**Kick-off: four-axis SCARA robot, 600 mm reach**

Our customers assemble small appliances and motors. They need a fast robot that picks parts from a feeder, turns them and presses them home, in guarded, dry indoor cells. We expect to build 500 a year.

**Work**
- Reach 600 mm; it must also work as close as 300 mm from the shoulder axis.
- Neighbouring machines stand close. With the tool anywhere on the centreline ahead, from 300 to 600 mm out, no part of the robot may pass 300 mm to either side.
- Stroke 300 mm. The tool end must get from 100 mm below the mounting face to 150 mm above it.
- Rated load 5 kg, at most 10 kg. It presses with 230 N, and takes 170 N sideways at the tool when 10 kg speeds up.
- Tool speed 7 m/s at full reach, lift 1.1 m/s, roll 1,500°/s.
- Repeatability ±0.03 mm.
- The load must not sink when power fails.

**Interfaces**
- Pedestal: four M10 threads on a 218 mm square, and two 6 mm dowels.
- Grippers clamp on a plain 25 mm h7 stub, at least 30 mm long. A 12 mm vacuum hose must reach the tool without winding round it.
- Sixteen signal wires and two 6 mm air lines run from the foot to the arm.
- Drives and the stop circuit stand in our existing 220 V cabinet.

**Limits**
- At most 35 kg, so that two people can lift it on.
- Factory cost 5,000 euros without the cabinet.
- We are a motion-control firm with a small machine shop. Tooling money for the whole robot is 45,000 euros, and two fitters must finish two robots a day between them.

Please come back with a layout, the drive sizing and a frank list of what still needs testing.

---

**Dividing 600 mm between two links**

The side clearance settles the links. With equal links of 300 mm and the tool 300 mm ahead, the elbow stands 260 mm to the side, and the arm's rear end takes it past 320. Links of 250 and 350 put the elbow at 245 mm and still fail. Links of 150 and 450 are narrow enough, but folded to 142° they only come in to 344 mm. I take 200 and 400. The elbow can never stand more than 200 mm out, the arm's rear corners add 73, and the inner radius at 142° is 272 mm.

**Joints without backlash**

At 600 mm, 0.03 mm is a very small angle. A good planetary gearbox with 3 arcmin of play would let the tool wander 0.5 mm. So shoulder and elbow get strain wave reducers, each with its own crossed roller bearing, which also carries the arm's tilt.

| Axis | Motor and ratio | Speed | Rated / peak |
|---|---|---|---|
| Shoulder | 750 W, 50:1 | 600°/s | 76 / 216 N m |
| Elbow | 400 W, 80:1 | 375°/s | 63 / 137 N m |
| Lift | 200 W, belt 25:40, lead 25 mm | 1,300 mm/s | 230 / 690 N |
| Roll | 100 W, 9:1 and belt 24:48 | 1,667°/s | 5.2 / 15 N m |

The shoulder motor could give 2.39 × 50 × 0.75 = 90 N m, so the reducer sets the rating. Stretched out, I estimate 6.7 kg m² about the shoulder with 10 kg on the tool. Speeding that load up at 17 m/s² means 28 rad/s², or about 190 N m, inside the peak. The same 170 N asks 68 N m of the elbow before the arm's own inertia, against 137.

I could put the elbow motor in the base and drive it through belts, to lighten the arm. But the motor weighs 1.3 kg and sits only 200 mm out: 0.05 kg m², under one per cent of the total. Belts would bring back the stretch I have just avoided. The motor stands on the elbow axis and travels with the outer arm.

**One shaft that lifts and turns**

A separate screw beside a sliding spindle needs a carriage and two sets of guides. A ball screw spline does both jobs on one 25 mm shaft, which is also the gripper's stub. Its 18 mm bore takes the vacuum hose down the middle. At 1.1 m/s a lead of 10 mm would need 6,600 rpm at the nut; a lead of 25 mm needs 2,640.

Turning the spline nut alone would screw the shaft through the ball nut, so the lift motor must follow the roll. At full roll that costs 278 rpm at the ball nut and still leaves 1,186 mm/s. It also means that both motors need brakes, or the load would spiral down. Ten kilograms and the shaft ask 0.27 N m at the lift motor, whose brake holds 1.27.

Both motors stand shaft down on sliding plates, on two stepped rails. Jack screws set the belts, and the plates then lock in their slots.

**Stopping the arm**

Each arm joint has two pins with urethane sleeves that meet a bare steel one. At the shoulder the bare one is the head of a 16 mm shoulder screw that passes through both the flange and the base's roof. The buffers touch 0.5° beyond the working range. At half speed, stretched with 5 kg, I estimate 67 J; over 5 mm of sleeve that is 13 kN on average, but the sleeve's force rises from nothing, so the peak is at least 27 kN. A runaway at full speed brings four times that, 107 kN, and in aluminium I expect the screw's seat to yield from about 21 kN, so even at half speed. A longer stop would let the link swing into the conduit's gland, so I accept that stops and reducer are inspected after such a crash. With 10 kg on the tool, 6.7 kg m² bring 147 kN, and even then the arm must be held. So the flange is of alloy steel, which adds 1.5 kg. The roof still misses this need: the screw needs a steel seat there too, but only 5 mm of roof stand between it and the flange's bore, too little for a stout bush. That seat isn't in the model yet. Its form, the screw, the flange and the pins' seats in the link have to be worked out for at least 147 kN and proved by a crash at full speed.

The lift ends on urethane too. The shaft's lower collar meets a 6 mm ring under the spline nut, and the upper one a 10 mm ring above the ball nut. Stop to stop is 304 mm, so the 300 mm stroke keeps 2 mm at each end. I estimate that a downward overrun puts 15 kN on the upper collar's circlip. A ring 1.2 mm thick bears 16, and if it lets go, the shaft falls out with its load. So it is a heavy one, 2 mm thick like the lower collar's, and the shaft is 555 mm long to carry the wider groove. Between the ball tracks the groove's flank has 31 mm², which makes 480 MPa. The supplier must confirm that the shaft's machined end bears it, and that end is to be tested.

The upper collar sinks through an open turret in the cover, where a thin tube keeps it apart from the belts. People also teach and service the robot inside the guards, and the turret's mouth would pinch their fingers. So a closed tube, 58 mm across, is glued on the turret and covers the raised shaft. A 13 mm hole in its cap lets only the hose out. Where no hose is used a plug must shut the hole; it isn't in the model yet. The tube comes nearest to the conduit with the shoulder at 50° and the elbow at 142° the same way. It then stands 400 × sin 19.4° = 133 mm beside the plane of the arch, which leaves 85 mm between the two; how much of that the conduit's sway takes is to be tested.

**Structure, and where the tooling money goes**

Casting the links would need a tool for each, and the bearing seats would be machined anyway. At 500 a year I mill both from 6061 plate. The tooling money goes where cutting would waste most: a die for the base section and a mould for the cover.

The base is a 250 mm length of extruded 6061, 240 mm over its feet to suit the bolt square, with 8 mm walls and a 14 mm roof. Only soles, roof, ends and holes are machined. Flat 5052 panels, laser cut, close both ends.

The inner link is 60 mm thick. Both reducers sit in it, one from below and one from above, and pockets leave stock round the stop pins. The outer arm's worst load is twist: with the tool fully down, 170 N acts about 410 mm below the plate's middle, or 70 N m. An open tray would be soft, so crossed ribs, 8 mm thick and 28 high, stand on its 5 mm floor.

The cover is one ABS moulding with 3 mm walls. Round parts (flange, adapter, collars) are turned. The motor plates and bracket legs are bent S235 sheet.

**Getting the cables past two joints**

Hollow reducers would hide the cables, but they cost more and need offset motors. I run a corrugated conduit in an arch from the base to a bracket over the elbow. Both glands swivel, so the conduit only bends. The cables are gripped in the glands' fixed halves, 894 mm apart; the worst twist, 193°, spreads to 216° a metre. Many robot cables are rated for only 180, so these must be chosen for more, and their life under twist tested. Inside a 28 mm bore run three motor cables, three encoder cables, brake and earth wires, the sixteen signals and both air lines. The harness ends in plugs and ring terminals, so it is changed without soldering.

**Building and servicing it**

The shoulder motor, seal and wave generator go into their flange on the bench, then onto the base. The link comes with both reducers fitted and is screwed down from below, through an opening in the base's floor. Then follow arm plate, elbow drive, spline nut, roll drive, ball nut, shaft and lift drive. Belts are tensioned before the cover goes on. The harness is fed through the upper gland with bare contacts, the cover passes over the conduit's free end, and the housings go on last. Behind the rear panel sit the encoder board and its cell.

**Check against the brief**

- Reach and inner radius: met, 600 and 272 mm.
- Side clearance: met by the rigid parts, 273 mm at most; how far the conduit bows out when the elbow comes near its lower gland is to be tested.
- Stroke: met, 300 mm; the tool end runs from 133 mm below the mounting face to 167 above.
- Load of 5 kg, 10 at most: torque suffices at the shoulder; the elbow's acceleration with 10 kg is to be tested.
- Pressing 230 N: the rated torque only just gives it, if belt and screw together keep the 0.9 I assume. The peak of 690 N covers short presses; how long and how often the motor may press has to be worked out from its duty cycle. The supplier must confirm the shoulder's bearing for 138 N m of tilt.
- 170 N sideways: stiffness to be tested. With the tool fully down the shaft alone bends at least 1 mm, and I estimate 0.8 mm more from the arm's twist. Heavy loads should travel raised.
- Tool speed: 10.5 × 0.6 + 6.5 × 0.4 = 8.9 m/s. The shoulder reducer then turns at 5,000 rpm, and such units are usually limited to about 4,800 in grease. At 4,800 the tool still makes 8.6 m/s, so 7 is met. A 5 kg load then pulls outward with at least 5 × 7² / 0.6 = 408 N, so full speed with the tool low is to be tested.
- Lift and roll speed: the motors reach 1.19 m/s at the worst and 1,667°/s, so the roll's is met. Lifting at 1.1 m/s during full roll takes 2,918 rpm at the ball nut, which its supplier has yet to confirm.
- Repeatability: to be tested.
- Power failure: met by both brakes. The release button frees both, so the load must be propped first. In case the prop is forgotten, two relays in the cabinet short both motors' windings whenever their drives are off, so that the load sinks slowly; the speed with 10 kg is to be tested. That test, the upper circlip's and the shoulder stop's seats hold up the robot's release.
- Pedestal, gripper, hose and lines: met; the stub is plain for 34 mm. The hose's run to the tube's cap is left to the cell.
- Cabinet: met; all motors are 220 V, and the two relays are added to it.
- Mass: the pieces add up to 32.4 kg, steel flange included, and with the cables I carry 33 as the design figure. That is under 35; to be weighed.
- Cost: not costed. Milled links, one die, one mould and the outside conduit serve it, but quotes must show the 5,000 euros before release.
- Tooling money: not costed; die and mould have to be priced against the 45,000 euros.
- Two robots a day: to be tested on the first batch.

Two weak spots remain. With both joints far to one side the outer arm would crush the conduit, and only the controller prevents it: with the shoulder at 127° the elbow may turn 107° the same way. The roll has no hard stop. Both stay open: before release the stop circuit needs a safe limit on the two joints' angles that doesn't rely on the motion controller, and the roll needs a stop or a limit of the same kind.

design.py (build123d, millimetres) builds the pieces and their assembly, and ends with product, the parts list, where each made piece names the folder of its shop programs. Its other words: bodies: what moves as one, the first standing still; joins: how the copies of a body hold; joints: a tree, each at 0 in the pose drawn; stops: copies that meet at the end of a range; couples: gears, screws, belts and cables; order: each copy with the way it comes from, and how far; show: about six seconds of the product at work; stands: false if it is held, hung or bolted down; mounted: what a wall, door or bench holds; slack: loose by nature, but captive; edge: stands at a table's edge; carries: the load of its use; yearly: how many are made in a year; spec: the ratings, loads, sizes and flows of such a product; drives: what moves each axis; tools: tool points with their payload; unit: two parts of one bought reducer or screw; harnesses: wires and cables with their ends, holds and runs, cut to length. Part 1 of 3:

FILE: design.py
"""Four-axis SCARA robot: links of 200 and 400 mm, 300 mm stroke, 5 kg rated load."""
import math
from types import SimpleNamespace as Sizes

from build123d import *


def polar(r, angle):
    return (r * math.cos(math.radians(angle)), r * math.sin(math.radians(angle)))


def bolt_circle(d, count, start=0, x=0):
    return [(x + u, v) for u, v in (polar(d / 2, start + 360 * k / count) for k in range(count))]


def corners(dx, dy, x=0, y=0):
    return [(x - dx, y - dy), (x + dx, y - dy), (x + dx, y + dy), (x - dx, y + dy)]


def belt_drive(form, small, large, teeth, z):
    """Pitch radii, distance between the axes, slant of the runs, and the angle of one groove on each pulley."""
    r1, r2 = (n * form.pitch / (2 * math.pi) for n in (small, large))
    span = teeth * form.pitch / 2
    for _ in range(30):
        slant = math.asin((r2 - r1) / span)
        span = (teeth * form.pitch - r1 * (math.pi - 2 * slant) - r2 * (math.pi + 2 * slant)) / (2 * math.cos(slant))
    run, top = span * math.cos(slant), math.pi / 2 + slant
    return Sizes(form=form, small=small, large=large, teeth=teeth, z=z, r1=r1, r2=r2, span=span, slant=slant, run=run,
                 small_phase=math.degrees(top + form.pitch / 2 / r1) % (360 / small),
                 large_phase=math.degrees(top + (run - form.pitch / 2) / r2) % (360 / large))


# Axes
INNER_REACH, OUTER_REACH = 200, 400
SHOULDER_RANGE, ELBOW_RANGE, ROLL_RANGE = 127, 142, 360
SHOULDER_STOP, ELBOW_STOP = 127.5, 142.5  # the buffers touch here, and are solid about 4.5 degrees on

# Threads and fits
PITCH = {3: 0.5, 4: 0.7, 5: 0.8, 6: 1}
TAP_DRILL = {3: 2.5, 4: 3.3, 5: 4.2}
CLEAR = {3: 3.4, 4: 4.5, 5: 5.5, 6: 6.6, 10: 11}
COUNTERBORE = {4: 7.6, 5: 9.5}
THREAD_DEPTH = {4: 10, 5: 14}
CHIP_ROOM = 3  # drilled beyond a blind thread
FIT = 0.04  # comes off each spigot
LEAD_IN = 0.5
CLINCH_HOLE, CLINCH_H, STANDOFF_HOLE, STANDOFF_H, STUD_L = 5.4, 2, 4.2, 8, 12
CORD, GROOVE_W, GROOVE_DEPTH = 1.5, 2, 1.2  # O-rings

# Base: one extruded section, its soles and its roof milled parallel
BASE_REAR, BASE_FRONT, BASE_W, BASE_H, BASE_CORNER = -156, 94, 194, 168, 12
BASE_WALL, BASE_ROOF, BASE_INNER_CORNER = 8, 14, 12
FLOOR_BAY_Y, FLOOR_BAY_W, FLOOR_BAY_DEPTH = 41, 64, 3.5  # the floor is thinner between its rib and the feet
SCREW_RIB_W, SCREW_RIB_H = 14, 4  # inside the walls and the floor, behind the panel screws
FOOT_W, FOOT_T, FOOT_BLEND, FOOT_EDGE, RELIEF_W, RELIEF_H = 240, 16, 3, 1.2, 164, 4
FOOT_PITCH = 218
FOOT_HOLES = corners(FOOT_PITCH / 2, FOOT_PITCH / 2, (BASE_REAR + BASE_FRONT) / 2)
FOOT_DOWELS, FOOT_DOWEL_D, FOOT_DOWEL_DEPTH = [(0, -91), (0, 91)], 6, 10
BASE_GLAND_X = -122
FLOOR_EARTH = [(BASE_GLAND_X - 9, 0)]  # in the floor's rib, reached through the gland's hole before the gland goes in
ROOF_EARTH, EARTH_NICHE_W, EARTH_NICHE_DEPTH = [(26, 159.5)], 11, 10  # in the roof's rear end, behind the panel, reached with the conduit in place
FLOOR_OPENING, FLOOR_COVER_D, FLOOR_COVER_T = 116, 140, 1.5
FLOOR_SCREWS = bolt_circle(128, 4, 45)
PANEL_T = 2
PANEL_SCREWS = [(-90.5, 10.5), (0, 10.5), (90.5, 10.5), (90.5, 79), (90.5, 153), (0, 161), (-90.5, 153), (-90.5, 79)]
SHORT_HOLE = Sizes(at=PANEL_SCREWS[5], thread=9.2, room=1.3)  # in the roof's front end; it stops short of a flange screw's thread
FRONT_HOLES = [at for at in PANEL_SCREWS if at != SHORT_HOLE.at]
LABEL_T = 0.3
RATING_LABEL, WARNING_LABEL = Sizes(w=110, h=60, x=37, z=118), Sizes(w=42, h=75, x=-133, z=111)

# Rear panel, as (y, z)
POWER_AT, POWER_CUTOUT, POWER_PITCH = (-55, 95), (35, 52), (32, 70)  # heavy-duty housing, size 6B
ENCODER_SOCKET_AT, USER_SOCKET_AT = (47, 130), (-8, 50)
DSUB_15 = Sizes(pins=15, flange=39.2, pitch=33.3, shell=25, rear=27.5, cutout=28.8)  # IEC 60807-3, shell A
DSUB_25 = Sizes(pins=25, flange=53, pitch=47, shell=38.5, rear=41.3, cutout=42.5)  # IEC 60807-3, shell B
DSUB_W, DSUB_NOSE_W, DSUB_REAR_W, DSUB_CUTOUT_W, DSUB_FLANK, DSUB_CORNER, DSUB_HOLE = 12.5, 7.9, 10.7, 11.4, 10, 3.3, 3.1
DSUB_FLANGE_T, DSUB_REAR_DEPTH, DSUB_DEPTH, DSUB_NUT = 1, 4.5, 12, (3, 4.75, 1.6)
BASE_UNIONS, UNION_THREAD, UNION_DEPTH = [(-68, 34), (-42, 34)], 14, 19
EARTH_STUDS = [(-55, 143), (-24, 143)]
CELL_AT, CELL_D, CELL_L, CLIP_REACH, CLIP_T, CLIP_LINER = (-3, 112), 14.5, 50, 14, 0.8, 1.5
CLIP_AT = (CELL_AT[0] - CLIP_REACH, CELL_AT[1])
BOARD_T = 1.6
ENCODER_BOARD = Sizes(w=66, h=80, holes=corners(28, 35), at=(47, 64))
BRAKE_BOARD = Sizes(w=52, h=36, holes=corners(21, 13), z=440)

# Servo motors, in the usual 80, 60 and 40 mm frames, with keys to DIN 6885 A
SHOULDER_KEY = Sizes(w=6, l=25, sunk=3.5, hub=2.8, z=20)
MOTOR_KEY = Sizes(w=5, l=20, sunk=3, hub=2.3, z=17)
GEARBOX_KEY = Sizes(w=4, l=16, sunk=2.5, hub=1.8, z=17)
FRAME_80 = dict(side=80, flange=8, pilot=70, pilot_h=3, pcd=90, m=5, shaft=19, shaft_l=35, key=SHOULDER_KEY, neck=25, rotor=40, encoder=23, socket_y=9, socket_h=2)
FRAME_60 = dict(side=60, flange=8, pilot=50, pilot_h=3, pcd=70, m=4, shaft=14, shaft_l=30, key=MOTOR_KEY, neck=17, rotor=30, encoder=23, socket_y=9, socket_h=10)
FRAME_40 = dict(side=40, flange=6, pilot=30, pilot_h=2.5, pcd=46, m=4, shaft=8, shaft_l=25, key=None, neck=10, rotor=18, encoder=22, socket_y=3, socket_h=10)
SHOULDER_MOTOR = Sizes(**FRAME_80, stator=89, brake=0)
ELBOW_MOTOR = Sizes(**FRAME_60, stator=76, brake=0)
LIFT_MOTOR = Sizes(**FRAME_60, stator=57, brake=36)
ROLL_MOTOR = Sizes(**FRAME_40, stator=50, brake=30)
SOCKET_INSET, SHAFT_THREAD = 12, 12

# The roll's planetary gearbox, in the usual 50 mm frame, measured from its mounting face
GEARBOX = Sizes(ratio=9, d=50, length=60, adapter=42, adapter_l=26, pilot=35, pilot_h=4, pcd=44, neck=15, shoulder=8, shaft=12, shaft_l=26, key=GEARBOX_KEY,
                gears=36, carrier=(-22, -14), hub=20)

# Strain wave reducers of the hat type, measured from the circular spline's face
SHOULDER = Sizes(size=32, ratio=50, od=142, length=42, spline_d=110, spline_w=14, spline_pcd=100, flex_d=82, race_d=114,
                 ring_z=19, brim=3.6, brim_d=116, ring_pcd=132, m=5, recess=2, spline_seal=87, brim_seal=120, spline_phase=0, hub=30, motor=SHOULDER_MOTOR)
ELBOW = Sizes(size=25, ratio=80, od=110, length=37, spline_d=85, spline_w=11, spline_pcd=77, flex_d=63, race_d=88,
              ring_z=12, brim=3.3, brim_d=86, ring_pcd=102, m=4, recess=3, spline_seal=65, brim_seal=90, spline_phase=11.25, hub=25, motor=ELBOW_MOTOR)
SPLINE_SCREWS, RING_SCREWS = 16, 12
MOTOR_GAP = 17  # motor face to circular spline
HUB_PROUD = 0.3  # of the shaft's end, so that the washer clamps the hub
SEAL_OD, SEAL_W, SEAL_Z, SEAL_NECK, GREASE_Z = 40, 7, 8, 34, 15.5  # DIN 3760 A 30 x 40 x 7 and 25 x 40 x 7
HUB_WASHER_D, HUB_WASHER_T = 28, 3  # shuts the hub's keyway, which runs under the lip seal

# Shoulder flange and elbow adapter, measured from the motor face
FLANGE_D, FLANGE_T, FLANGE_PCD = 172, 12, 158
FLANGE_SPIGOT, FLANGE_PLAY, FLANGE_SINK, FLANGE_THREAD = 120, 0.15, 5.5, 10
FLANGE_SCREWS = bolt_circle(FLANGE_PCD, 16, 180)[1:]  # the stop screw takes the rear place
FLANGE_H = MOTOR_GAP + SHOULDER.recess
SHOULDER_MOTOR_Z = BASE_H + FLANGE_T - FLANGE_H
ADAPTER_D, ADAPTER_T, ADAPTER_SPIGOT = 102, 9, 62
ADAPTER_SEAL, ADAPTER_SEAL_Z, ADAPTER_GROOVE = 59, 12, ADAPTER_SPIGOT - 2 * GROOVE_DEPTH
ADAPTER_SCREWS = bolt_circle(93, 4)

# Inner link
LINK_Z, LINK_T, LINK_R1, LINK_R2, LINK_EDGE = 192, 60, 75, 60, 0.8
POCKET_CORNER = 12
LINK_POCKETS = [Sizes(x=119, l=42, w=108, depth=28), Sizes(x=94, l=30, w=64, depth=52)]  # both leave stock round the stop pins
LINK_WELL_D, LINK_WELL_DEPTH, SHOULDER_WELL_D, SHOULDER_WELL_DEPTH = 84, 28, 110, 52

# Outer arm plate
ARM_Z, ARM_T, ARM_R1, ARM_R2 = 261, 41, 62, 53
LIP_H, LIP_INSET, LIP_LEAD, LIP_END, ARM_WALL, DECK, ARM_FLOOR = 6, 3.3, 1, 340, 6.4, 33, 5
BAYS_X, BAY_L, BAY_W, BAYS, RIB_T, BAY_CORNER = 88, 86, 70, 3, 8, 5.5  # crossed ribs stiffen the arm against twist
DECK_END, NOSE_H = 350, 44  # the nose stands higher than the deck, and carries the nut mount over the spline nut's flange
ADAPTER_WELL_D, SPLINE_SINK = 104, 4.2
DECK_Z, SEAM_Z = ARM_Z + DECK, ARM_Z + ARM_T
ELBOW_MOTOR_Z = ARM_Z + ELBOW.recess + MOTOR_GAP
ADAPTER_SEAT = ELBOW.recess + MOTOR_GAP - ADAPTER_T
SHOULDER_SEAT = SHOULDER_MOTOR_Z + MOTOR_GAP + SHOULDER.length - LINK_Z
ELBOW_SEAT = ARM_Z + ELBOW.recess - ELBOW.length - LINK_Z
TAIL_W, TAIL_H, TAIL_T, TAIL_Z, TAIL_PAD_W = 58, 52, 3, 1, 32
TAIL_SCREWS, TAIL_GAP, TAIL_LEAD = [(-9, 16), (9, 16)], 1.5, 1.5  # the gap and the lead-in pass the cover's rim

# Hard stops: at each joint two buffered dowel pins, pressed into blind holes, meet a bare one.
# At the shoulder that is the head of a shoulder screw, which fits both the flange and the base's roof, and is drawn down by a nut
PIN_TIGHT = 0.03
STOP_SCREW = Sizes(d=16, l=25, m=12, pitch=1.75, thread=18, head=24, key=8, washer=(13, 24, 2.5), nut=(18, 10.8))  # ISO 7379
SHOULDER_PIN = Sizes(d=20, l=60, proud=11, buffer=30, wall=5.2, bare=STOP_SCREW.head, bare_r=73, buffer_r=86)
ELBOW_PIN = Sizes(d=16, l=32, proud=8, buffer=28, wall=6.2, bare=16, bare_r=76, buffer_r=76)


def stop_pair(pin, swing):
    """The places of the two buffers that meet the bare pin, behind the axis, after the given swing."""
    apart = (pin.buffer + pin.bare) / 2
    angle = 180 - swing - math.degrees(math.acos((pin.bare_r ** 2 + pin.buffer_r ** 2 - apart ** 2) / (2 * pin.bare_r * pin.buffer_r)))
    return [polar(pin.buffer_r, -angle), polar(pin.buffer_r, angle)]


SHOULDER_STOPS, ELBOW_STOPS = stop_pair(SHOULDER_PIN, SHOULDER_STOP), stop_pair(ELBOW_PIN, ELBOW_STOP)
FLANGE_PIN_AT, LINK_PIN_AT = [(-SHOULDER_PIN.bare_r, 0)], [(INNER_REACH - ELBOW_PIN.bare_r, 0)]
SHOULDER_PIN_SUNK, ELBOW_PIN_SUNK = (pin.l - pin.proud for pin in (SHOULDER_PIN, ELBOW_PIN))
SHOULDER_PIN_SEAT, ELBOW_PIN_SEAT = (pin.d - PIN_TIGHT for pin in (SHOULDER_PIN, ELBOW_PIN))

# Cover
COVER_H, COVER_FLAT, COVER_EDGE = 200, 180, 4.5
ROOF_R, ROOF_ANGLE, NOSE_R, NOSE_ANGLE = 740, 12.5, 158, 70
COVER_WALL = 3
COVER_DRAFT = 0.55
TURRET_H, TURRET_D, TURRET_TAPER, TURRET_BLEND = 228, 57, 4.4, 5
TURRET_MOUTH = 49  # passes the upper collar
HOOD_D, HOOD_WALL, HOOD_H, HOOD_SEAT = 58, 1, 215, 8  # the closed tube on the turret, which covers the raised shaft
HOOD_CAP_T, HOOD_PLUG, HOOD_HOLE = 2, 4, 13  # only the 12 mm hose comes out
HOOD_Z = SEAM_Z + TURRET_H - HOOD_SEAT
WINDOW, WINDOW_X = (132, 62), 38
COVER_SCREWS = corners(63, 41, 49)
SCREW_WELL_D, SCREW_WELL_WALL = 9, 2  # two in the front of the roof, over the pillars

# Ball screw spline
SHAFT_Z, SHAFT_L, SHAFT_D, LEAD, TRACK_D = 94, 555, 25, 25, 3.6
SPLINE_TRACKS, SPLINE_TRACK_R = (45, 75, 225, 255), SHAFT_D / 2 + 0.9
SHAFT_BORE = 18
TOOL_END, HELIX_START = 58, 70  # the tool end is 25 h7
FLAT_Z, FLAT_L, FLAT_DEPTH, FLAT_RUNOUT = 54, 34, 1.5, 4  # for the set screws of the tool and of the lower collar
COLLAR_D, COLLAR_T = 46, 10
COLLAR_SLIT, COLLAR_SCREW_X, COLLAR_SEAT = 1.5, 16, 6
COLLAR_LEAD = 0.3  # small, so that the collar bears on its circlip close to the groove
COLLAR_SET_ANGLE, COLLAR_TURNS = 120, (150, 200)
CIRCLIP_GROOVE, CIRCLIP_GAP, CIRCLIP_EYE = 23.9, 4.2, 2  # DIN 471; a circlip backs each collar
UPPER_CLIP = Sizes(t=2, slot=2.15, back=4.2, lug=6.4, z=SHAFT_L - 5, way=1)  # heavy series
LOWER_CLIP = Sizes(t=2, slot=2.15, back=4.2, lug=6.4, z=TOOL_END, way=-1)  # heavy series

# Its rotary nuts, in the usual sizes of a 2525 unit: each runs in a flanged ring, and has a spigot for its pulley
NUT_RING_D, NUT_RING_W, NUT_FLANGE_D, NUT_FLANGE_T, NUT_PCD, NUT_D, NUT_SPIGOT = 66, 25, 86, 7, 75, 52, 13
SPLINE_NUT = Sizes(z=243, l=71, tail=42, pcd=44, m=5, thread=8)
BALL_NUT = Sizes(z=332, l=58, tail=47, pcd=38, m=6, thread=12)
SPLINE_SEAT_Z = SPLINE_NUT.z + SPLINE_NUT.l - NUT_SPIGOT - NUT_FLANGE_T
BALL_SEAT_Z = BALL_NUT.z + NUT_SPIGOT + NUT_RING_W - NUT_FLANGE_T

# The lift's stops. Going up, the lower collar meets a buffer that continues the spline nut's black tail
NUT_BUFFER_WALL, NUT_BUFFER_H = 8, 6
# Going down, the upper collar meets a buffer on a cup. The cup covers the ball nut but for a gap seal at the shaft, and a tube shuts the turret off from the belts
CUP_D, CUP_H, CUP_FLANGE_T, CUP_BORE, CUP_ROOM, CUP_SEAT, CUP_HOLE = 57, 33, 5, 49, 21, 25, 26
CUP_RELIEF_D, CUP_RELIEF = 54, 1.5  # clears the turning nut's shoulder
LIFT_BUFFER_D, LIFT_BUFFER_WALL, LIFT_BUFFER_H = 46, 8, 10
GUARD_D, GUARD_WALL, GUARD_H, GUARD_SEAT = 52, 1, 116, 52.2
CUP_Z, COLLAR_ZS = BALL_SEAT_Z + NUT_FLANGE_T, (SHAFT_Z + LOWER_CLIP.z, SHAFT_Z + UPPER_CLIP.z - COLLAR_T)
LIFT_UP = SPLINE_NUT.z - NUT_BUFFER_H - (COLLAR_ZS[0] + COLLAR_T)
LIFT_DOWN = COLLAR_ZS[1] - (CUP_Z + CUP_SEAT + LIFT_BUFFER_H)

# Belt drives, HTD 5M (ISO 13050, H5M)
HTD5 = Sizes(pitch=5, width=15, face=17, back=1.17, land=0.57, groove=3.2, depth=2.16, flare=6, tip=0.48, flange=1.5,
             tooth=[(0.58, 1.94), (1.07, 1.61), (1.44, 0.97), (1.6, 0)])
LIFT_BELT = belt_drive(HTD5, 25, 40, 80, z=335)
SPLINE_BELT = belt_drive(HTD5, 24, 48, 133, z=315)
LIFT_X, ROLL_X = OUTER_REACH - LIFT_BELT.span, OUTER_REACH - SPLINE_BELT.span
LIFT_PINION = Sizes(form=HTD5, teeth=LIFT_BELT.small, phase=LIFT_BELT.small_phase, bore=LIFT_MOTOR.shaft, hub=30, hub_l=8, rim=44, key=MOTOR_KEY, m=4)
ROLL_PINION = Sizes(form=HTD5, teeth=SPLINE_BELT.small, phase=SPLINE_BELT.small_phase, bore=GEARBOX.shaft, hub=30, hub_l=0, rim=42, key=GEARBOX_KEY, m=4)
PULLEY_BORE, PULLEY_WELL = 27, 55
RIM_T, RIM_H, RIM_FLARE, RIM_THREAD, RIM_SCREWS = 1.5, 2.3, 0.5, 8, bolt_circle(59, 4, 45)  # the flange under each nut pulley
# The nut's end face lies on z = 0. The spline pulley's screws lie in a well, and its flange has screws of its own; the lift pulley's screws also hold its flange
SPLINE_WHEEL = Sizes(belt=SPLINE_BELT, nut=SPLINE_NUT, mid=SPLINE_BELT.z - SPLINE_NUT.z - SPLINE_NUT.l, web=4, well=True)
LIFT_WHEEL = Sizes(belt=LIFT_BELT, nut=BALL_NUT, mid=BALL_NUT.z - LIFT_BELT.z, web=BALL_NUT.z - LIFT_BELT.z + HTD5.face / 2, well=False)

# Nut mount, whose foot continues the lip round the nose
MOUNT_D, MOUNT_BORE, MOUNT_ROOF, MOUNT_FOOT_D, MOUNT_FOOT_L, MOUNT_FOOT_T, MOUNT_SINK = 92.8, 82, 18, 99, 42, 16, 8
MOUNT_Z = ARM_Z + NOSE_H
MOUNT_H = BALL_SEAT_Z - MOUNT_Z
NOSE_SCREWS, SCALLOP_D = [polar(45.5, angle) for angle in (-75, -25, 25, 75)], 6  # they pass the nut's flange in scallops of its well
MOUNT_SCREWS = [(-32, -44), *NOSE_SCREWS, (-32, 44)]
MOUNT_DOWELS, DOWEL_D, DOWEL_L = [(-21, -45), (-21, 45)], 4, 16

# Motor plates, which slide on two stepped rails, and the cover's pillars
PLATE_T, PLATE_W, TAB_H, TAB_GAP, JACK_H, JACK_L = 4, 97, 24, 14, 16, 25
SLOT_SLACK, SLOT_TAKE_UP = 9, 3  # slackened, a belt passes over its pinion's flange
RAIL_Y, RAIL_T, RAIL_LOW, RAIL_HIGH, RAIL_FOOT, RAIL_FRONT = 41.5, 11, 35, 59, 22, 335
RAIL_SCREWS = [(158, 0), (238, 0), (317, 0)]
LIFT_PLATE = Sizes(unit=LIFT_MOTOR, tapped=True, free=32, tab=50, pitch=42)
ROLL_PLATE = Sizes(unit=GEARBOX, tapped=False, free=27, tab=42, pitch=26)
RAIL_REAR, RAIL_STEP = (x - plate.tab + PLATE_T + TAB_GAP for x, plate in ((ROLL_X, ROLL_PLATE), (LIFT_X, LIFT_PLATE)))
GEARBOX_Z, LIFT_MOTOR_Z = (DECK_Z + height + PLATE_T for height in (RAIL_LOW, RAIL_HIGH))
PILLAR_X, PILLAR_L, PILLAR_FLATS, PILLAR_STUD = 329, 120, 8, 8
PILLARS, PILLAR_TOP = [(PILLAR_X, -RAIL_Y), (PILLAR_X, RAIL_Y)], DECK_Z + RAIL_HIGH + PILLAR_L

# Conduit bracket
TOP_T, TOP_REAR, TOP_FRONT, TOP_W, TOP_CORNER = 4, -46, 122, 100, 36
TOP_Z = SEAM_Z + COVER_H - COVER_WALL
LEG_X, LEG_Y, LEG_T, LEG_FLANGE, LEG_HOLE_Y = 52, 53, 3, 21, 12
LEG_H = TOP_Z - TOP_T - DECK_Z
LEG_FOOT_W, LEG_TOP_W, LEG_FLARE, LEG_FOOT_PITCH, LEG_TOP_PITCH, LEG_ACCESS = 32, 84, (30, 80), 16, 68, 9
LEG_SCREWS = corners(LEG_FOOT_PITCH / 2, LEG_Y - LEG_HOLE_Y, LEG_X)
TOP_SCREWS = corners(LEG_TOP_PITCH / 2, LEG_Y - LEG_HOLE_Y, LEG_X)
COUNTERSINK_D = 9.2
TIE_BAR_X, TIE_BAR_Z, TIE_BAR_D = 33, 423, 8
ARM_SOCKET_X, BUTTON_AT, BUTTON_THREAD = 71, (92, -18), 16
ARM_EARTHS, TOP_EARTH = [(72, -10), (72, 10)], (92, 22)

# Conduit, glands and air unions
GLAND_THREAD, GLAND_PITCH, GLAND_THREAD_L, GLAND_BORE, GLAND_GRIP = 36, 1.5, 12, 28, 20
GLAND_D, GLAND_H, GLAND_HEX, GLAND_HEX_H, CONDUIT_D = 42, 36, 41, 6, 37.6
GLAND_LATCH = Sizes(w=14, h=13, z=22, slit=1.5, depth=1.6, turn=65)  # two windows, each round a tongue that catches the conduit
FLUTES, FLUTE_PITCH = 7, 15  # on each side, between the windows
GLAND_RACE, GLAND_LINER, GLAND_FLOOR = [(33, 6.5), (33, 10), (36, 10), (36, 13)], 31, 15  # the swivel's ball race
ARM_UNIONS = [(47, -15), (47, 15)]
CONDUIT_ARCH = [(-126, 257), (-160, 363), (-182, 472), (-160, 580), (-87, 652), (21, 676), (118, 648), (187, 582)]
CONDUIT_L = 830

UP = (Align.CENTER, Align.CENTER, Align.MIN)
DOWN = (Align.CENTER, Align.CENTER, Align.MAX)
CENTRE = [(0, 0)]


# Features that many pieces share

def level(z):
    return Plane.XY.offset(z)


def boss(d, z0, z1, at=CENTRE, mode=Mode.ADD):
    with Locations(*[(x, y, min(z0, z1)) for x, y in at]):
        Cylinder(d / 2, abs(z1 - z0), align=UP, mode=mode)


def bore(d, z0, z1, at=CENTRE):
    boss(d, z0, z1, at, Mode.SUBTRACT)


def seat(d, mouth, floor, at=CENTRE):
    """A bore with a lead-in at its mouth."""
    bore(d, mouth, floor, at)
    with Locations(*[Location((x, y, mouth), (180 if floor < mouth else 0, 0, 0)) for x, y in at]):
        Cone(d / 2 + LEAD_IN, d / 2, LEAD_IN, align=UP, mode=Mode.SUBTRACT)


def tapped(m, mouth, end, at, room=CHIP_ROOM):
    """Blind threads, with the tap drill's hole beyond them."""
    bore(m, mouth, end, at)
    bore(TAP_DRILL[m], end, end + math.copysign(room, end - mouth), at)


def groove(ring, face, way, x=0):
    """A face groove for the O-ring of that bore."""
    with BuildSketch(level(face)) as band:
        with Locations((x, 0)):
            Circle((ring + CORD + GROOVE_W) / 2)
            Circle((ring + CORD - GROOVE_W) / 2, mode=Mode.SUBTRACT)
    extrude(band.sketch, way * GROOVE_DEPTH, mode=Mode.SUBTRACT)


def turned(profile, mode=Mode.ADD):
    """Revolves a closed profile of (diameter, z) about z."""
    with BuildSketch(Plane.XZ) as half:
        Polygon(*[(d / 2, z) for d, z in profile], align=None)
    revolve(half.sketch, Axis.Z, mode=mode)


def hexagon(across, z0, z1, mode=Mode.ADD):
    with BuildSketch(level(z0)) as flats:
        RegularPolygon(across / 2, 6, major_radius=False)
    extrude(flats.sketch, z1 - z0, mode=mode)


def tapered(r1, r2, length, z=0, x=0, pad=0):
    """Two round ends joined by their tangents; pad is the width of a flat behind the rear end."""
    side = math.degrees(math.acos((r1 - r2) / length))
    (ax, ay), (bx, by) = polar(r1, side), polar(r2, side)
    with BuildSketch(Plane(origin=(x, 0, z))) as plan:
        with BuildLine():
            Line((ax, -ay), (length + bx, -by))
            ThreePointArc((length + bx, -by), (length + r2, 0), (length + bx, by))
            Line((length + bx, by), (ax, ay))
            if pad:
                rear = -r1 - TAIL_GAP
                px, py = polar(r1, math.degrees(math.atan2(pad / 2, rear) - math.acos(r1 / math.hypot(pad / 2, rear))))
                RadiusArc((ax, ay), (px, py), -r1)
                Polyline((px, py), (rear, pad / 2), (rear, -pad / 2), (px, -py))
                RadiusArc((px, -py), (ax, -ay), -r1)
            else:
                ThreePointArc((ax, ay), (-r1, 0), (ax, -ay))
        make_face()
    return plan.sketch


def arm_outline(inset=0, z=0):
    return tapered(ARM_R1 - inset, ARM_R2 - inset, OUTER_REACH, z)


def motor_holes(motor):
    return bolt_circle(motor.pcd, 4, 45)


def spline_holes(gear):
    return bolt_circle(gear.spline_pcd, SPLINE_SCREWS, gear.spline_phase)


SHOULDER_SPLINE_SCREWS = [place for k, place in enumerate(spline_holes(SHOULDER)) if k % 4 != 2]  # the motor's corners cover the other four


def ring_holes(gear, x=0):
    return bolt_circle(gear.ring_pcd, RING_SCREWS, 0, x)


def nut_holes(x=0):
    return bolt_circle(NUT_PCD, 6, 30, x)


def pulley_holes(nut):
    return bolt_circle(nut.pcd, 6)


def dee(length, width, r):
    """A D-sub's outline, by its overall sizes; the long side lies toward -y."""
    lost = 2 * r * (1 / math.tan(math.radians(45 - DSUB_FLANK / 2)) - 1)
    with BuildSketch(mode=Mode.PRIVATE) as outline:
        Trapezoid(length + lost, width, 90 - DSUB_FLANK)
        fillet(outline.vertices(), r)
    return outline.sketch


def dsub_holes(size):
    return [(-size.pitch / 2, 0), (size.pitch / 2, 0)]


def dsub_cutout(size):
    return dee(size.cutout, DSUB_CUTOUT_W, DSUB_CORNER)


def tip_d(form, teeth):
    return teeth * form.pitch / math.pi - 2 * form.land


def pulley_section(form, teeth):
    """Round-bottomed grooves with flared flanks and rounded tips."""
    outside, r = tip_d(form, teeth) / 2, form.groove / 2
    with BuildSketch() as gap:
        with BuildLine():
            root = CenterArc((outside - form.depth + r, 0), r, 90 + form.flare, 180 - 2 * form.flare)
            Polyline(root @ 1, root @ 1 + (root % 1) * r, root @ 0 - (root % 0) * r, root @ 0)
        make_face()
    with BuildSketch() as section:
        Circle(outside)
        with PolarLocations(0, teeth):
            add(gap.sketch, mode=Mode.SUBTRACT)
        fillet([v for v in section.vertices() if math.hypot(v.X, v.Y) > outside - 0.01], form.tip)
    return section.sketch


# Base

def base_section():
    half = [(RELIEF_W / 2, RELIEF_H), (RELIEF_W / 2, 0), (FOOT_W / 2, 0), (FOOT_W / 2, FOOT_T), (BASE_W / 2, FOOT_T), (BASE_W / 2, BASE_H)]
    with BuildSketch() as section:
        Polygon(*half, *[(-y, z) for y, z in reversed(half)], align=None)
        sharp = [v for v in section.vertices() if abs(abs(v.X) - BASE_W / 2) > 1]
        fillet(sharp, FOOT_EDGE)
        fillet(section.vertices().group_by(Axis.Y)[-1], BASE_CORNER)
        fillet([v for v in section.vertices() if math.dist((abs(v.X), v.Y), (BASE_W / 2, FOOT_T)) < 0.1], FOOT_BLEND)
        floor, side, middle = RELIEF_H + BASE_WALL, BASE_W / 2 - BASE_WALL, PANEL_SCREWS[3][1]
        with Locations((0, (floor + BASE_H - BASE_ROOF) / 2)):
            RectangleRounded(2 * side, BASE_H - BASE_ROOF - floor, BASE_INNER_CORNER, mode=Mode.SUBTRACT)
        with Locations((-FLOOR_BAY_Y, floor), (FLOOR_BAY_Y, floor)):
            RectangleRounded(FLOOR_BAY_W, 2 * FLOOR_BAY_DEPTH, 3, mode=Mode.SUBTRACT)
        with Locations((0, floor), Location((-side, middle), 90), Location((side, middle), 90)):
            RectangleRounded(SCREW_RIB_W, 2 * SCREW_RIB_H, 2)
    return section.sketch


EARTH_NICHE_X = BASE_REAR + EARTH_NICHE_DEPTH


def earth_niche():
    """Open downward, for the ring terminal."""
    with BuildSketch(Plane.YZ.offset(BASE_REAR)) as niche:
        with Locations(*ROOF_EARTH), Locations((0, -EARTH_NICHE_W / 2)):
            SlotCenterToCenter(EARTH_NICHE_W, EARTH_NICHE_W, rotation=90)
    return niche.sketch


def make_base():
    with BuildPart() as base:
        extrude(Plane.YZ.offset(BASE_REAR) * base_section(), BASE_FRONT - BASE_REAR, dir=(1, 0, 0))
        seat(FLANGE_SPIGOT, BASE_H, BASE_H - BASE_ROOF)
        bore(5, BASE_H, BASE_H - BASE_ROOF - 1, FLANGE_SCREWS)
        seat(STOP_SCREW.d, BASE_H, BASE_H - BASE_ROOF, FLANGE_PIN_AT)
        bore(GLAND_THREAD, BASE_H, BASE_H - BASE_ROOF, [(BASE_GLAND_X, 0)])
        bore(FLOOR_OPENING, RELIEF_H, FOOT_T)
        bore(3, RELIEF_H, FOOT_T, FLOOR_SCREWS)
        bore(4, RELIEF_H, FOOT_T, FLOOR_EARTH)
        bore(CLEAR[10], 0, FOOT_T, FOOT_HOLES)
        bore(FOOT_DOWEL_D, 0, FOOT_DOWEL_DEPTH, FOOT_DOWELS)
        extrude(earth_niche(), EARTH_NICHE_DEPTH, mode=Mode.SUBTRACT)
        with Locations(Plane.YZ):
            tapped(4, EARTH_NICHE_X, EARTH_NICHE_X + THREAD_DEPTH[4], ROOF_EARTH)
            tapped(4, BASE_FRONT, BASE_FRONT - THREAD_DEPTH[4], FRONT_HOLES)
            tapped(4, BASE_FRONT, BASE_FRONT - SHORT_HOLE.thread, [SHORT_HOLE.at], SHORT_HOLE.room)
            tapped(4, BASE_REAR, BASE_REAR + THREAD_DEPTH[4], PANEL_SCREWS)
    return base.part


def panel_outline():
    with BuildSketch() as flat:
        with Locations((0, (RELIEF_H + BASE_H) / 2)):
            Rectangle(BASE_W, BASE_H - RELIEF_H)
        fillet(flat.vertices().group_by(Axis.Y)[-1], BASE_CORNER)
        fillet(flat.vertices().group_by(Axis.Y)[0], 2)
        with Locations(*PANEL_SCREWS):
            Circle(CLEAR[4] / 2, mode=Mode.SUBTRACT)
    return flat.sketch


def make_front_panel():
    with BuildPart() as panel:
        extrude(panel_outline(), PANEL_T)
    return panel.part


def make_rear_panel():
    with BuildPart() as panel:
        extrude(panel_outline(), PANEL_T)
        with BuildSketch():
            with Locations(POWER_AT):
                RectangleRounded(*POWER_CUTOUT, 2)
                with GridLocations(*POWER_PITCH, 2, 2):
                    Circle(CLINCH_HOLE / 2)
            for size, at, turn in ((DSUB_15, ENCODER_SOCKET_AT, 180), (DSUB_25, USER_SOCKET_AT, 270)):
                cutout = dsub_cutout(size)
                with Locations(Location(at, turn)):
                    add(cutout)
                    SlotCenterToCenter(size.pitch, DSUB_HOLE)  # the screw holes open into the cut-out
            with Locations(*BASE_UNIONS):
                Circle(UNION_THREAD / 2 + 0.2)
            with Locations(*EARTH_STUDS):
                Circle(4 / 2)
            with Locations(CLIP_AT):
                Circle(CLINCH_HOLE / 2)
            with Locations(ENCODER_BOARD.at), Locations(*ENCODER_BOARD.holes):
                Circle(STANDOFF_HOLE / 2)
        extrude(amount=PANEL_T, mode=Mode.SUBTRACT)
    return panel.part


def make_floor_cover():
    with BuildPart() as cover:
        boss(FLOOR_COVER_D, 0, FLOOR_COVER_T)
        bore(CLEAR[3], 0, FLOOR_COVER_T, FLOOR_SCREWS)
    return cover.part


def make_label(size):
    with BuildPart() as label:
        with BuildSketch():
            RectangleRounded(size.w, size.h, 1)
        extrude(amount=LABEL_T)
    return label.part


# Shoulder and elbow

def motor_bore(motor):
    return [(SEAL_OD + 2 * LEAD_IN, GREASE_Z), (SEAL_OD, GREASE_Z - LEAD_IN), (SEAL_OD, SEAL_Z), (SEAL_NECK, SEAL_Z),
            (SEAL_NECK, motor.pilot_h + 0.5), (motor.pilot, motor.pilot_h + 0.5), (motor.pilot, LEAD_IN), (motor.pilot + 2 * LEAD_IN, 0)]


FLANGE_OUTSIDE = [(FLANGE_SPIGOT - FLANGE_PLAY - 2 * LEAD_IN, 0), (FLANGE_SPIGOT - FLANGE_PLAY, LEAD_IN), (FLANGE_SPIGOT - FLANGE_PLAY, FLANGE_H - FLANGE_T),
                  (FLANGE_D, FLANGE_H - FLANGE_T), (FLANGE_D, FLANGE_H - 1), (FLANGE_D - 2, FLANGE_H)]
FLANGE_INSIDE = [(SHOULDER.spline_d + 2 * LEAD_IN, FLANGE_H), (SHOULDER.spline_d, FLANGE_H - LEAD_IN), (SHOULDER.spline_d, MOTOR_GAP),
                 (SHOULDER.flex_d, MOTOR_GAP), (SHOULDER.flex_d, GREASE_Z), *motor_bore(SHOULDER_MOTOR)]
ADAPTER_OUTSIDE = [(ADAPTER_D - 2 * LEAD_IN, 0), (ADAPTER_D, LEAD_IN), (ADAPTER_D, ADAPTER_T), (ADAPTER_SPIGOT - FIT, ADAPTER_T),
                   (ADAPTER_SPIGOT - FIT, GREASE_Z - LEAD_IN), (ADAPTER_SPIGOT - FIT - 2 * LEAD_IN, GREASE_Z)]


def make_shoulder_flange():
    with BuildPart() as flange:
        turned(FLANGE_OUTSIDE + FLANGE_INSIDE)
        groove(SHOULDER.spline_seal, MOTOR_GAP, -1)
        bore(CLEAR[5], 0, FLANGE_H, FLANGE_SCREWS + SHOULDER_SPLINE_SCREWS)
        bore(COUNTERBORE[5], FLANGE_H, FLANGE_H - FLANGE_SINK, FLANGE_SCREWS)
        tapped(SHOULDER_MOTOR.m, 0, FLANGE_THREAD, motor_holes(SHOULDER_MOTOR))
        seat(STOP_SCREW.d, FLANGE_H, 0, FLANGE_PIN_AT)
    return flange.part


def make_elbow_adapter():
    with BuildPart() as adapter:
        turned(ADAPTER_OUTSIDE + motor_bore(ELBOW_MOTOR))
        with BuildSketch(level(ADAPTER_SEAL_Z)):
            Circle(ADAPTER_SPIGOT / 2)
            Circle(ADAPTER_GROOVE / 2, mode=Mode.SUBTRACT)
        extrude(amount=GROOVE_W / 2, both=True, mode=Mode.SUBTRACT)
        bore(CLEAR[4], 0, ADAPTER_T, ADAPTER_SCREWS)
        bore(4, 0, ADAPTER_T, motor_holes(ELBOW_MOTOR))
    return adapter.part


DIAPHRAGM_ROOM, ELBOW_RING_THREAD = 1, 12


def link_pocket(size):
    with BuildSketch() as plan:
        with Locations((size.x, 0)):
            RectangleRounded(size.l, size.w, POCKET_CORNER)
    return plan.sketch


def make_inner_link():
    elbow = [(INNER_REACH, 0)]
    with BuildPart() as link:
        extrude(tapered(LINK_R1, LINK_R2, INNER_REACH), LINK_T)
        chamfer(link.edges().group_by(Axis.Z)[0] + link.edges().group_by(Axis.Z)[-1], LINK_EDGE)
        seat(SHOULDER.od, 0, SHOULDER_SEAT)
        bore(SHOULDER.brim_d, SHOULDER_SEAT, SHOULDER_SEAT + DIAPHRAGM_ROOM)
        bore(SHOULDER_WELL_D, SHOULDER_SEAT, SHOULDER_WELL_DEPTH)
        groove(SHOULDER.brim_seal, SHOULDER_SEAT, 1)
        tapped(5, SHOULDER_SEAT, SHOULDER_SEAT + THREAD_DEPTH[5], ring_holes(SHOULDER))
        seat(ELBOW.od, LINK_T, ELBOW_SEAT, elbow)
        bore(ELBOW.brim_d, ELBOW_SEAT, ELBOW_SEAT - DIAPHRAGM_ROOM, elbow)
        groove(ELBOW.brim_seal, ELBOW_SEAT, -1, INNER_REACH)
        tapped(4, ELBOW_SEAT, ELBOW_SEAT - ELBOW_RING_THREAD, ring_holes(ELBOW, INNER_REACH))
        for pocket in LINK_POCKETS:
            extrude(link_pocket(pocket), pocket.depth, mode=Mode.SUBTRACT)
        bore(LINK_WELL_D, 0, LINK_WELL_DEPTH, elbow)
        seat(SHOULDER_PIN_SEAT, 0, SHOULDER_PIN_SUNK, SHOULDER_STOPS)
        seat(ELBOW_PIN_SEAT, LINK_T, LINK_T - ELBOW_PIN_SUNK, LINK_PIN_AT)
    return link.part


def make_hub_washer():
    with BuildPart() as washer:
        boss(HUB_WASHER_D, 0, HUB_WASHER_T)
        bore(CLEAR[5], 0, HUB_WASHER_T)
    return washer.part


def make_buffer(d, wall, height):
    with BuildPart() as sleeve:
        boss(d, 0, height)
        bore(d - 2 * wall, 0, height)
    return sleeve.part


# Outer arm

def shifted(points, x):
    return [(x + u, v) for u, v in points]


RAIL_THREADS = [(x, side * RAIL_Y) for side in (-1, 1) for x, _ in RAIL_SCREWS]
NUT_WELL_D, NUT_SEAT, TAIL_X, TAIL_THREAD = NUT_FLANGE_D + 2, SPLINE_SEAT_Z - ARM_Z, -ARM_R1 - TAIL_GAP, 13  # the tail's threads run through into the adapter well


def belt_room(belt, d, x):
    """The room that a belt needs: d across its large pulley, which stands at x."""
    return tapered(d / 2 - belt.r2 + belt.r1, d / 2, belt.span, x=x - belt.span)


def bay_pockets():
    """What is milled away between the crossed ribs."""
    with BuildSketch(level(ARM_FLOOR)) as plan:
        with Locations((BAYS_X + BAYS * BAY_L / 2, 0)):
            Rectangle(BAYS * BAY_L, BAY_W)
            with GridLocations(BAY_L, 0, BAYS, 1):
                for side in (-1, 1):
                    Rectangle(math.hypot(BAY_L, BAY_W), RIB_T, side * math.degrees(math.atan(BAY_W / BAY_L)), mode=Mode.SUBTRACT)
        fillet(plan.vertices(), BAY_CORNER)
    return plan.sketch


def deck_outline():
    inside = arm_outline(ARM_WALL)
    with BuildSketch(level(DECK)) as plan:
        add(inside)
        split(bisect_by=Plane.YZ.offset(DECK_END), keep=Keep.BOTTOM)
        fillet(plan.vertices().group_by(Axis.X)[-1], POCKET_CORNER)
    return plan.sketch


def make_arm_plate():
    nose = [(OUTER_REACH, 0)]
    with BuildPart() as arm:
        extrude(tapered(ARM_R1, ARM_R2, OUTER_REACH, pad=TAIL_PAD_W), ARM_T)
        chamfer(arm.edges().group_by(Axis.Z)[0], LINK_EDGE)
        extrude(arm_outline(LIP_INSET, ARM_T), LIP_H)
        chamfer(arm.edges().group_by(Axis.Z)[-1], LIP_LEAD)
        with Locations((LIP_END, 0, NOSE_H)):
            Box(OUTER_REACH, 2 * ARM_R1, LIP_H, align=(Align.MIN, Align.CENTER, Align.MIN), mode=Mode.SUBTRACT)
        extrude(deck_outline(), ARM_T, mode=Mode.SUBTRACT)
        extrude(bay_pockets(), ARM_T, mode=Mode.SUBTRACT)
        seat(ELBOW.spline_d, 0, ELBOW.recess)
        groove(ELBOW.spline_seal, ELBOW.recess, 1)
        bore(ADAPTER_WELL_D, ADAPTER_SEAT, DECK)
        seat(ADAPTER_SPIGOT, ADAPTER_SEAT, 0)
        bore(CLEAR[4], 0, ADAPTER_SEAT, spline_holes(ELBOW))
        bore(COUNTERBORE[4], ADAPTER_SEAT, ADAPTER_SEAT - SPLINE_SINK, spline_holes(ELBOW))
        bore(4, 0, ADAPTER_SEAT, ADAPTER_SCREWS)
        bore(NUT_WELL_D, NUT_SEAT, NOSE_H, nose)
        bore(SCALLOP_D, NUT_SEAT, NOSE_H, shifted(NOSE_SCREWS, OUTER_REACH))
        seat(NUT_RING_D, NUT_SEAT, 0, nose)
        tapped(5, NUT_SEAT, NUT_SEAT - THREAD_DEPTH[5], nut_holes(OUTER_REACH))
        tapped(5, DECK, DECK - THREAD_DEPTH[5], LEG_SCREWS)
        tapped(4, DECK, DECK - THREAD_DEPTH[4], ARM_EARTHS + RAIL_THREADS)
        bore(CLEAR[4], 0, NOSE_H, shifted(MOUNT_SCREWS, OUTER_REACH))
        bore(COUNTERBORE[4], 0, MOUNT_SINK, shifted(MOUNT_SCREWS, OUTER_REACH))
        bore(DOWEL_D, NOSE_H, NOSE_H - DOWEL_L / 2, shifted(MOUNT_DOWELS, OUTER_REACH))
        seat(ELBOW_PIN_SEAT, 0, ELBOW_PIN_SUNK, ELBOW_STOPS)
        with Locations(Plane.YZ):
            bore(4, TAIL_X, TAIL_X + TAIL_THREAD, TAIL_SCREWS)
    return arm.part


def tail_outline():
    with BuildSketch() as flat:
        with Locations((0, TAIL_Z + TAIL_H / 2)):
            RectangleRounded(TAIL_W, TAIL_H, 3)
        with Locations(*TAIL_SCREWS):
            Circle(CLEAR[4] / 2, mode=Mode.SUBTRACT)
    return flat.sketch


def make_tail_plate():
    with BuildPart() as plate:
        extrude(tail_outline(), TAIL_T)
        with BuildSketch(Plane.YZ):
            with Locations((TAIL_Z + TAIL_H, TAIL_T)):
                RegularPolygon(TAIL_LEAD, 4)
        extrude(amount=TAIL_W, both=True, mode=Mode.SUBTRACT)
    return plate.part


def cover_form(wall=0):
    """The cover's outer body, or with a wall, the room inside it."""
    root = 60
    with BuildPart() as form:
        extrude(arm_outline(wall), TURRET_H, taper=COVER_DRAFT)
        with BuildSketch(Plane.XZ):
            with BuildLine():
                flat = Line((-2 * ARM_R1, COVER_H - wall), (COVER_FLAT, COVER_H - wall))
                roof = JernArc(flat @ 1, flat % 1, ROOF_R - wall, -ROOF_ANGLE)
                nose = JernArc(roof @ 1, roof % 1, NOSE_R - wall, -NOSE_ANGLE)
                Polyline(nose @ 1, ((nose @ 1).X, -1), (-2 * ARM_R1, -1), flat @ 0)
            make_face()
        extrude(amount=2 * ARM_R1, both=True, mode=Mode.INTERSECT)
        fillet([e for e in form.edges() if e.bounding_box().min.Z > root], COVER_EDGE - wall)
        with Locations((OUTER_REACH, 0, root)):
            slope = math.tan(math.radians(TURRET_TAPER))
            Cone(TURRET_D / 2 - wall + (TURRET_H - root) * slope, TURRET_D / 2 - wall + wall * slope, TURRET_H - wall - root, align=UP)
        fillet(form.edges(Select.NEW), TURRET_BLEND + wall)
        fillet(form.edges().sort_by(Axis.Z)[-1], 1 if wall else 2)
        with BuildSketch(level(PILLAR_TOP - SEAM_Z + COVER_WALL - wall)):
            with Locations(*PILLARS):
                Circle(SCREW_WELL_D / 2 + (SCREW_WELL_WALL if wall else 0))
        extrude(amount=SEAM_Z + COVER_H - PILLAR_TOP, taper=-1, mode=Mode.SUBTRACT)
        fillet([e for e in form.edges(Select.LAST) if e.geom_type != GeomType.LINE and e.length < 5 * SCREW_WELL_D], 0.6)
    return form.part


def cover_openings():
    """The window over the connector plate, the screw holes and the turret's mouth."""
    with BuildPart() as openings:
        with BuildSketch(level(COVER_H - COVER_WALL)):
            with Locations((WINDOW_X, 0)):
                RectangleRounded(*WINDOW, 10)
            with Locations(*COVER_SCREWS):
                Circle(CLEAR[4] / 2 + 0.2)
        extrude(amount=COVER_WALL, taper=2)
        with BuildSketch(level(PILLAR_TOP - SEAM_Z)):
            with Locations(*PILLARS):
                Circle(CLEAR[4] / 2 + 0.2)
        extrude(amount=COVER_WALL, taper=2)
        with BuildSketch(level(TURRET_H - COVER_WALL)):
            with Locations((OUTER_REACH, 0)):
                Circle(TURRET_MOUTH / 2)
        extrude(amount=COVER_WALL, taper=2)
    return openings.part


def hood_rebate():
    """Cut round the turret's top, so that the hood stands on a step; drafted for the mould."""
    inside, low, high = HOOD_D - 2 * HOOD_WALL - FIT, TURRET_H - HOOD_SEAT, TURRET_H + 1
    with BuildPart() as rebate:
        turned([(inside, low), (TURRET_D + 10, low), (TURRET_D + 10, high), (inside - 0.3, high)])
    return Pos(OUTER_REACH, 0, 0) * rebate.part


def make_hood_tube():
    with BuildPart() as tube:
        boss(HOOD_D, 0, HOOD_H)
        bore(HOOD_D - 2 * HOOD_WALL, 0, HOOD_H)
    return tube.part


def make_hood_cap():
    """The tube's end lies on z = 0. The hole is rounded for the sliding hose."""
    with BuildPart() as cap:
        boss(HOOD_D, 0, HOOD_CAP_T)
        boss(HOOD_D - 2 * HOOD_WALL - FIT, 0, -HOOD_PLUG)
        bore(HOOD_HOLE, -HOOD_PLUG, HOOD_CAP_T)
        fillet(cap.edges().filter_by(GeomType.CIRCLE).group_by(SortBy.RADIUS)[0], 1)
    return cap.part


def make_cover():
    outside, room, openings, rebate = cover_form(), cover_form(COVER_WALL), cover_openings(), hood_rebate()
    with BuildPart() as cover:
        add(outside)
        add(room, mode=Mode.SUBTRACT)
        add(openings, mode=Mode.SUBTRACT)
        add(rebate, mode=Mode.SUBTRACT)
    return cover.part


# Lift and roll

def mount_outline(d=MOUNT_FOOT_D):
    """Round at the nose and square behind, so that the walls end blunt beside the belts."""
    with BuildSketch() as plan:
        Circle(d / 2)
        split(bisect_by=Plane.YZ)
        Rectangle(MOUNT_FOOT_L, d, align=(Align.MAX, Align.CENTER))
        fillet(plan.vertices().group_by(Axis.X)[0], 3)
    return plan.sketch


def make_nut_mount():
    with BuildPart() as mount:
        extrude(mount_outline(), MOUNT_FOOT_T)
        extrude(mount_outline(MOUNT_D), MOUNT_H)
        extrude(belt_room(SPLINE_BELT, MOUNT_BORE, 0), MOUNT_H - MOUNT_ROOF, mode=Mode.SUBTRACT)
        seat(NUT_RING_D, MOUNT_H, MOUNT_H - MOUNT_ROOF)
        bore(5, MOUNT_H, MOUNT_H - MOUNT_ROOF, nut_holes())
        tapped(4, 0, THREAD_DEPTH[4], MOUNT_SCREWS)
        bore(DOWEL_D + 0.03, 0, DOWEL_L / 2 + 1, MOUNT_DOWELS)
    return mount.part


CUP_OUTSIDE = [(CUP_D, CUP_H), (CUP_D, CUP_FLANGE_T), (NUT_FLANGE_D, CUP_FLANGE_T), (NUT_FLANGE_D, 0)]
CUP_BELOW = [(CUP_RELIEF_D, 0), (CUP_RELIEF_D, CUP_RELIEF), (CUP_BORE, CUP_RELIEF), (CUP_BORE, CUP_ROOM), (CUP_HOLE, CUP_ROOM)]
CUP_ABOVE = [(GUARD_SEAT + 2 * LEAD_IN, CUP_H), (GUARD_SEAT, CUP_H - LEAD_IN), (GUARD_SEAT, CUP_SEAT), (CUP_HOLE, CUP_SEAT)]


def make_guard_ring():
    with BuildPart() as cup:
        turned(CUP_OUTSIDE + CUP_BELOW + CUP_ABOVE[::-1])
        bore(CLEAR[5], 0, CUP_FLANGE_T, nut_holes())
    return cup.part


def make_guard_tube():
    with BuildPart() as tube:
        boss(GUARD_D, 0, GUARD_H)
        bore(GUARD_D - 2 * GUARD_WALL, 0, GUARD_H)
    return tube.part


def nut_pulley_bore(wheel):
    """From the screws' side to the nut's."""
    low, high = wheel.mid - wheel.belt.form.face / 2, wheel.mid + wheel.belt.form.face / 2
    well = [(PULLEY_WELL, high), (PULLEY_WELL, wheel.web)] if wheel.well else []
    return [*well, (PULLEY_BORE, wheel.web), (PULLEY_BORE, 0), (NUT_D, 0), (NUT_D, low + LEAD_IN), (NUT_D + 2 * LEAD_IN, low)]


def nut_pulley(wheel):
    inside, belt = nut_pulley_bore(wheel), wheel.belt
    (_, high), (_, low) = inside[0], inside[-1]
    with BuildPart() as pulley:
        extrude(Pos(0, 0, low) * pulley_section(belt.form, belt.large), belt.form.face)
        turned([(0, high), *inside, (0, low)], Mode.SUBTRACT)
        bore(CLEAR[wheel.nut.m], 0, wheel.web, pulley_holes(wheel.nut))
        if wheel.well:
            tapped(3, low, low + RIM_THREAD, RIM_SCREWS)
    return pulley.part


def make_lift_pulley():
    return nut_pulley(LIFT_WHEEL)


def make_spline_pulley():
    return nut_pulley(SPLINE_WHEEL)


def flange_rim(belt):
    """The flared edge of a pulley's flange; the pulley lies on z = 0."""
    d = tip_d(belt.form, belt.large)
    return [(d, 0), (d + 2 * RIM_H, RIM_FLARE), (d + 2 * RIM_H, RIM_T)]


def flange_fixing(wheel):
    """The bore of a pulley's flange, and the thread and places of its screws."""
    return (NUT_D + 2 * LEAD_IN, 3, RIM_SCREWS) if wheel.well else (PULLEY_BORE, wheel.nut.m, pulley_holes(wheel.nut))


def make_pulley_flange(wheel):
    inside, m, places = flange_fixing(wheel)
    with BuildPart() as flange:
        turned([(inside, 0), *flange_rim(wheel.belt), (inside, RIM_T)])
        bore(CLEAR[m], 0, RIM_T, places)
    return flange.part

def keyway(key, shaft_d):
    with BuildSketch(Plane.YZ.offset(shaft_d / 2 - key.sunk)) as slot:
        with Locations((0, key.z)):
            SlotOverall(key.l, key.w, rotation=90)
    extrude(slot.sketch, key.w, mode=Mode.SUBTRACT)


def plate_screws(size, x=0, y=RAIL_Y):
    return corners(size.pitch / 2, y, x)


def rail_outline():
    with BuildSketch() as plan:
        with Locations(((RAIL_REAR + RAIL_FRONT) / 2, 0)):
            RectangleRounded(RAIL_FRONT - RAIL_REAR, RAIL_T, 1)
    return plan.sketch


RAIL_TOPS = [(RAIL_LOW, plate_screws(ROLL_PLATE, ROLL_X, 0)[:2]), (RAIL_HIGH, plate_screws(LIFT_PLATE, LIFT_X, 0)[:2])]


def make_motor_rail():
    """Measured from the elbow axis. The jack screws bear on its rear end and on its step."""
    with BuildPart() as rail:
        extrude(rail_outline(), RAIL_HIGH)
        with Locations((RAIL_STEP, 0, RAIL_LOW)):
            Box(RAIL_STEP, RAIL_T, RAIL_HIGH, align=(Align.MAX, Align.CENTER, Align.MIN), mode=Mode.SUBTRACT)
        bore(CLEAR[4], 0, RAIL_FOOT, RAIL_SCREWS)
        bore(COUNTERBORE[4], RAIL_FOOT, RAIL_HIGH, RAIL_SCREWS)
        for top, places in RAIL_TOPS:
            tapped(5, top, top - THREAD_DEPTH[5], places)
        tapped(4, RAIL_HIGH, RAIL_HIGH - THREAD_DEPTH[4], [(PILLAR_X, 0)])
    return rail.part


def tension_slots(size, mode=Mode.ADD):
    with Locations(*plate_screws(size, (SLOT_SLACK - SLOT_TAKE_UP) / 2)):
        SlotCenterToCenter(SLOT_SLACK + SLOT_TAKE_UP, CLEAR[5], mode=mode)


def motor_plate(size):
    """A plate that slides in its slots, with a bent tab for two jack screws."""
    with BuildPart() as plate:
        with BuildSketch(Plane.XZ) as section:
            Polygon((-size.free, 0), (size.tab, 0), (size.tab, TAB_H), (size.tab - PLATE_T, TAB_H), (size.tab - PLATE_T, PLATE_T), (-size.free, PLATE_T), align=None)
            fillet(section.vertices().sort_by_distance((size.tab, 0, 0))[0], 2 * PLATE_T)
            fillet(section.vertices().sort_by_distance((size.tab - PLATE_T, PLATE_T, 0))[0], PLATE_T)
        extrude(amount=PLATE_W / 2, both=True)
        bore(size.unit.pilot, 0, PLATE_T)
        bore(4 if size.tapped else CLEAR[4], 0, PLATE_T, motor_holes(size.unit))
        with BuildSketch():
            tension_slots(size)
        extrude(amount=PLATE_T, mode=Mode.SUBTRACT)
        with Locations(Plane.YZ):
            bore(4, size.tab - PLATE_T, size.tab, [(-RAIL_Y, JACK_H), (RAIL_Y, JACK_H)])
    return plate.part


def make_lift_motor_plate():
    return motor_plate(LIFT_PLATE)


def make_roll_motor_plate():
    return motor_plate(ROLL_PLATE)


def make_stop_collar():
    with BuildPart() as collar:
        boss(COLLAR_D, 0, COLLAR_T)
        chamfer(collar.edges().filter_by(GeomType.CIRCLE), LEAD_IN)
        bore(SHAFT_D, 0, COLLAR_T)
        chamfer(collar.edges().filter_by(GeomType.CIRCLE).group_by(SortBy.RADIUS)[0], COLLAR_LEAD)
        Box(COLLAR_D, COLLAR_SLIT, COLLAR_T, align=(Align.MIN, Align.CENTER, Align.MIN), mode=Mode.SUBTRACT)
        with Locations(Location((COLLAR_SCREW_X, 0, COLLAR_T / 2), (-90, 0, 0))):
            bore(COUNTERBORE[4], COLLAR_SEAT, COLLAR_D / 2)
            bore(CLEAR[4], 0, COLLAR_SEAT)
            bore(4, 0, -COLLAR_D / 2)
        with Locations(Location((0, 0, COLLAR_T / 2), COLLAR_SET_ANGLE) * Rot(0, 90, 0)):
            bore(5, 0, COLLAR_D / 2)
    return collar.part


# Conduit bracket and boards

def make_bracket_leg():
    """A channel on end: its web's outer face lies on y = 0, and both flanges point to +y."""
    half = [(LEG_FOOT_W / 2, 0), (LEG_FOOT_W / 2, LEG_FLARE[0]), (LEG_TOP_W / 2, LEG_FLARE[1]), (LEG_TOP_W / 2, LEG_H)]
    with BuildPart() as leg:
        with BuildSketch(Plane.YZ):
            with Locations((LEG_FLANGE, LEG_H / 2)):
                RectangleRounded(2 * LEG_FLANGE, LEG_H, 2 * LEG_T)
                RectangleRounded(2 * (LEG_FLANGE - LEG_T), LEG_H - 2 * LEG_T, LEG_T, mode=Mode.SUBTRACT)
                Rectangle(LEG_FLANGE, LEG_H, align=(Align.MIN, Align.CENTER), mode=Mode.SUBTRACT)
        extrude(amount=LEG_TOP_W / 2, both=True)
        with BuildSketch(Plane.XZ):
            Polygon(*half, *[(-x, z) for x, z in reversed(half)], align=None)
        extrude(amount=LEG_FLANGE, both=True, mode=Mode.INTERSECT)
        feet = [(side * LEG_FOOT_PITCH / 2, LEG_HOLE_Y) for side in (-1, 1)]
        bore(CLEAR[5], 0, LEG_T, feet)
        bore(LEG_ACCESS, LEG_H - LEG_T, LEG_H, feet)
        bore(CLINCH_HOLE, LEG_H - LEG_T, LEG_H, [(side * LEG_TOP_PITCH / 2, LEG_HOLE_Y) for side in (-1, 1)])
        with Locations(Location((0, 0, BRAKE_BOARD.z - DECK_Z), (-90, 0, 0))):
            bore(STANDOFF_HOLE, 0, LEG_T, BRAKE_BOARD.holes)
        with Locations(Location((0, 0, TIE_BAR_Z - DECK_Z), (-90, 0, 0))):
            bore(CLEAR[4], 0, LEG_T, [(-TIE_BAR_X, 0), (TIE_BAR_X, 0)])
    return leg.part


def connector_plate_outline():
    cutout = dsub_cutout(DSUB_25)
    with BuildSketch() as flat:
        with Locations(((TOP_REAR + TOP_FRONT) / 2, 0)):
            Rectangle(TOP_FRONT - TOP_REAR, TOP_W)
        fillet(flat.vertices().group_by(Axis.X)[0], TOP_CORNER)
        fillet(flat.vertices().group_by(Axis.X)[-1], 5)
        Circle(GLAND_THREAD / 2 + 0.2, mode=Mode.SUBTRACT)
        with Locations(*ARM_UNIONS):
            Circle(UNION_THREAD / 2 + 0.2, mode=Mode.SUBTRACT)
        with Locations(BUTTON_AT):
            Circle(BUTTON_THREAD / 2 + 0.1, mode=Mode.SUBTRACT)
        with Locations(Location((ARM_SOCKET_X, 0), 90)):
            add(cutout, mode=Mode.SUBTRACT)
        with Locations(*COVER_SCREWS):
            Circle(CLINCH_HOLE / 2, mode=Mode.SUBTRACT)
    return flat.sketch
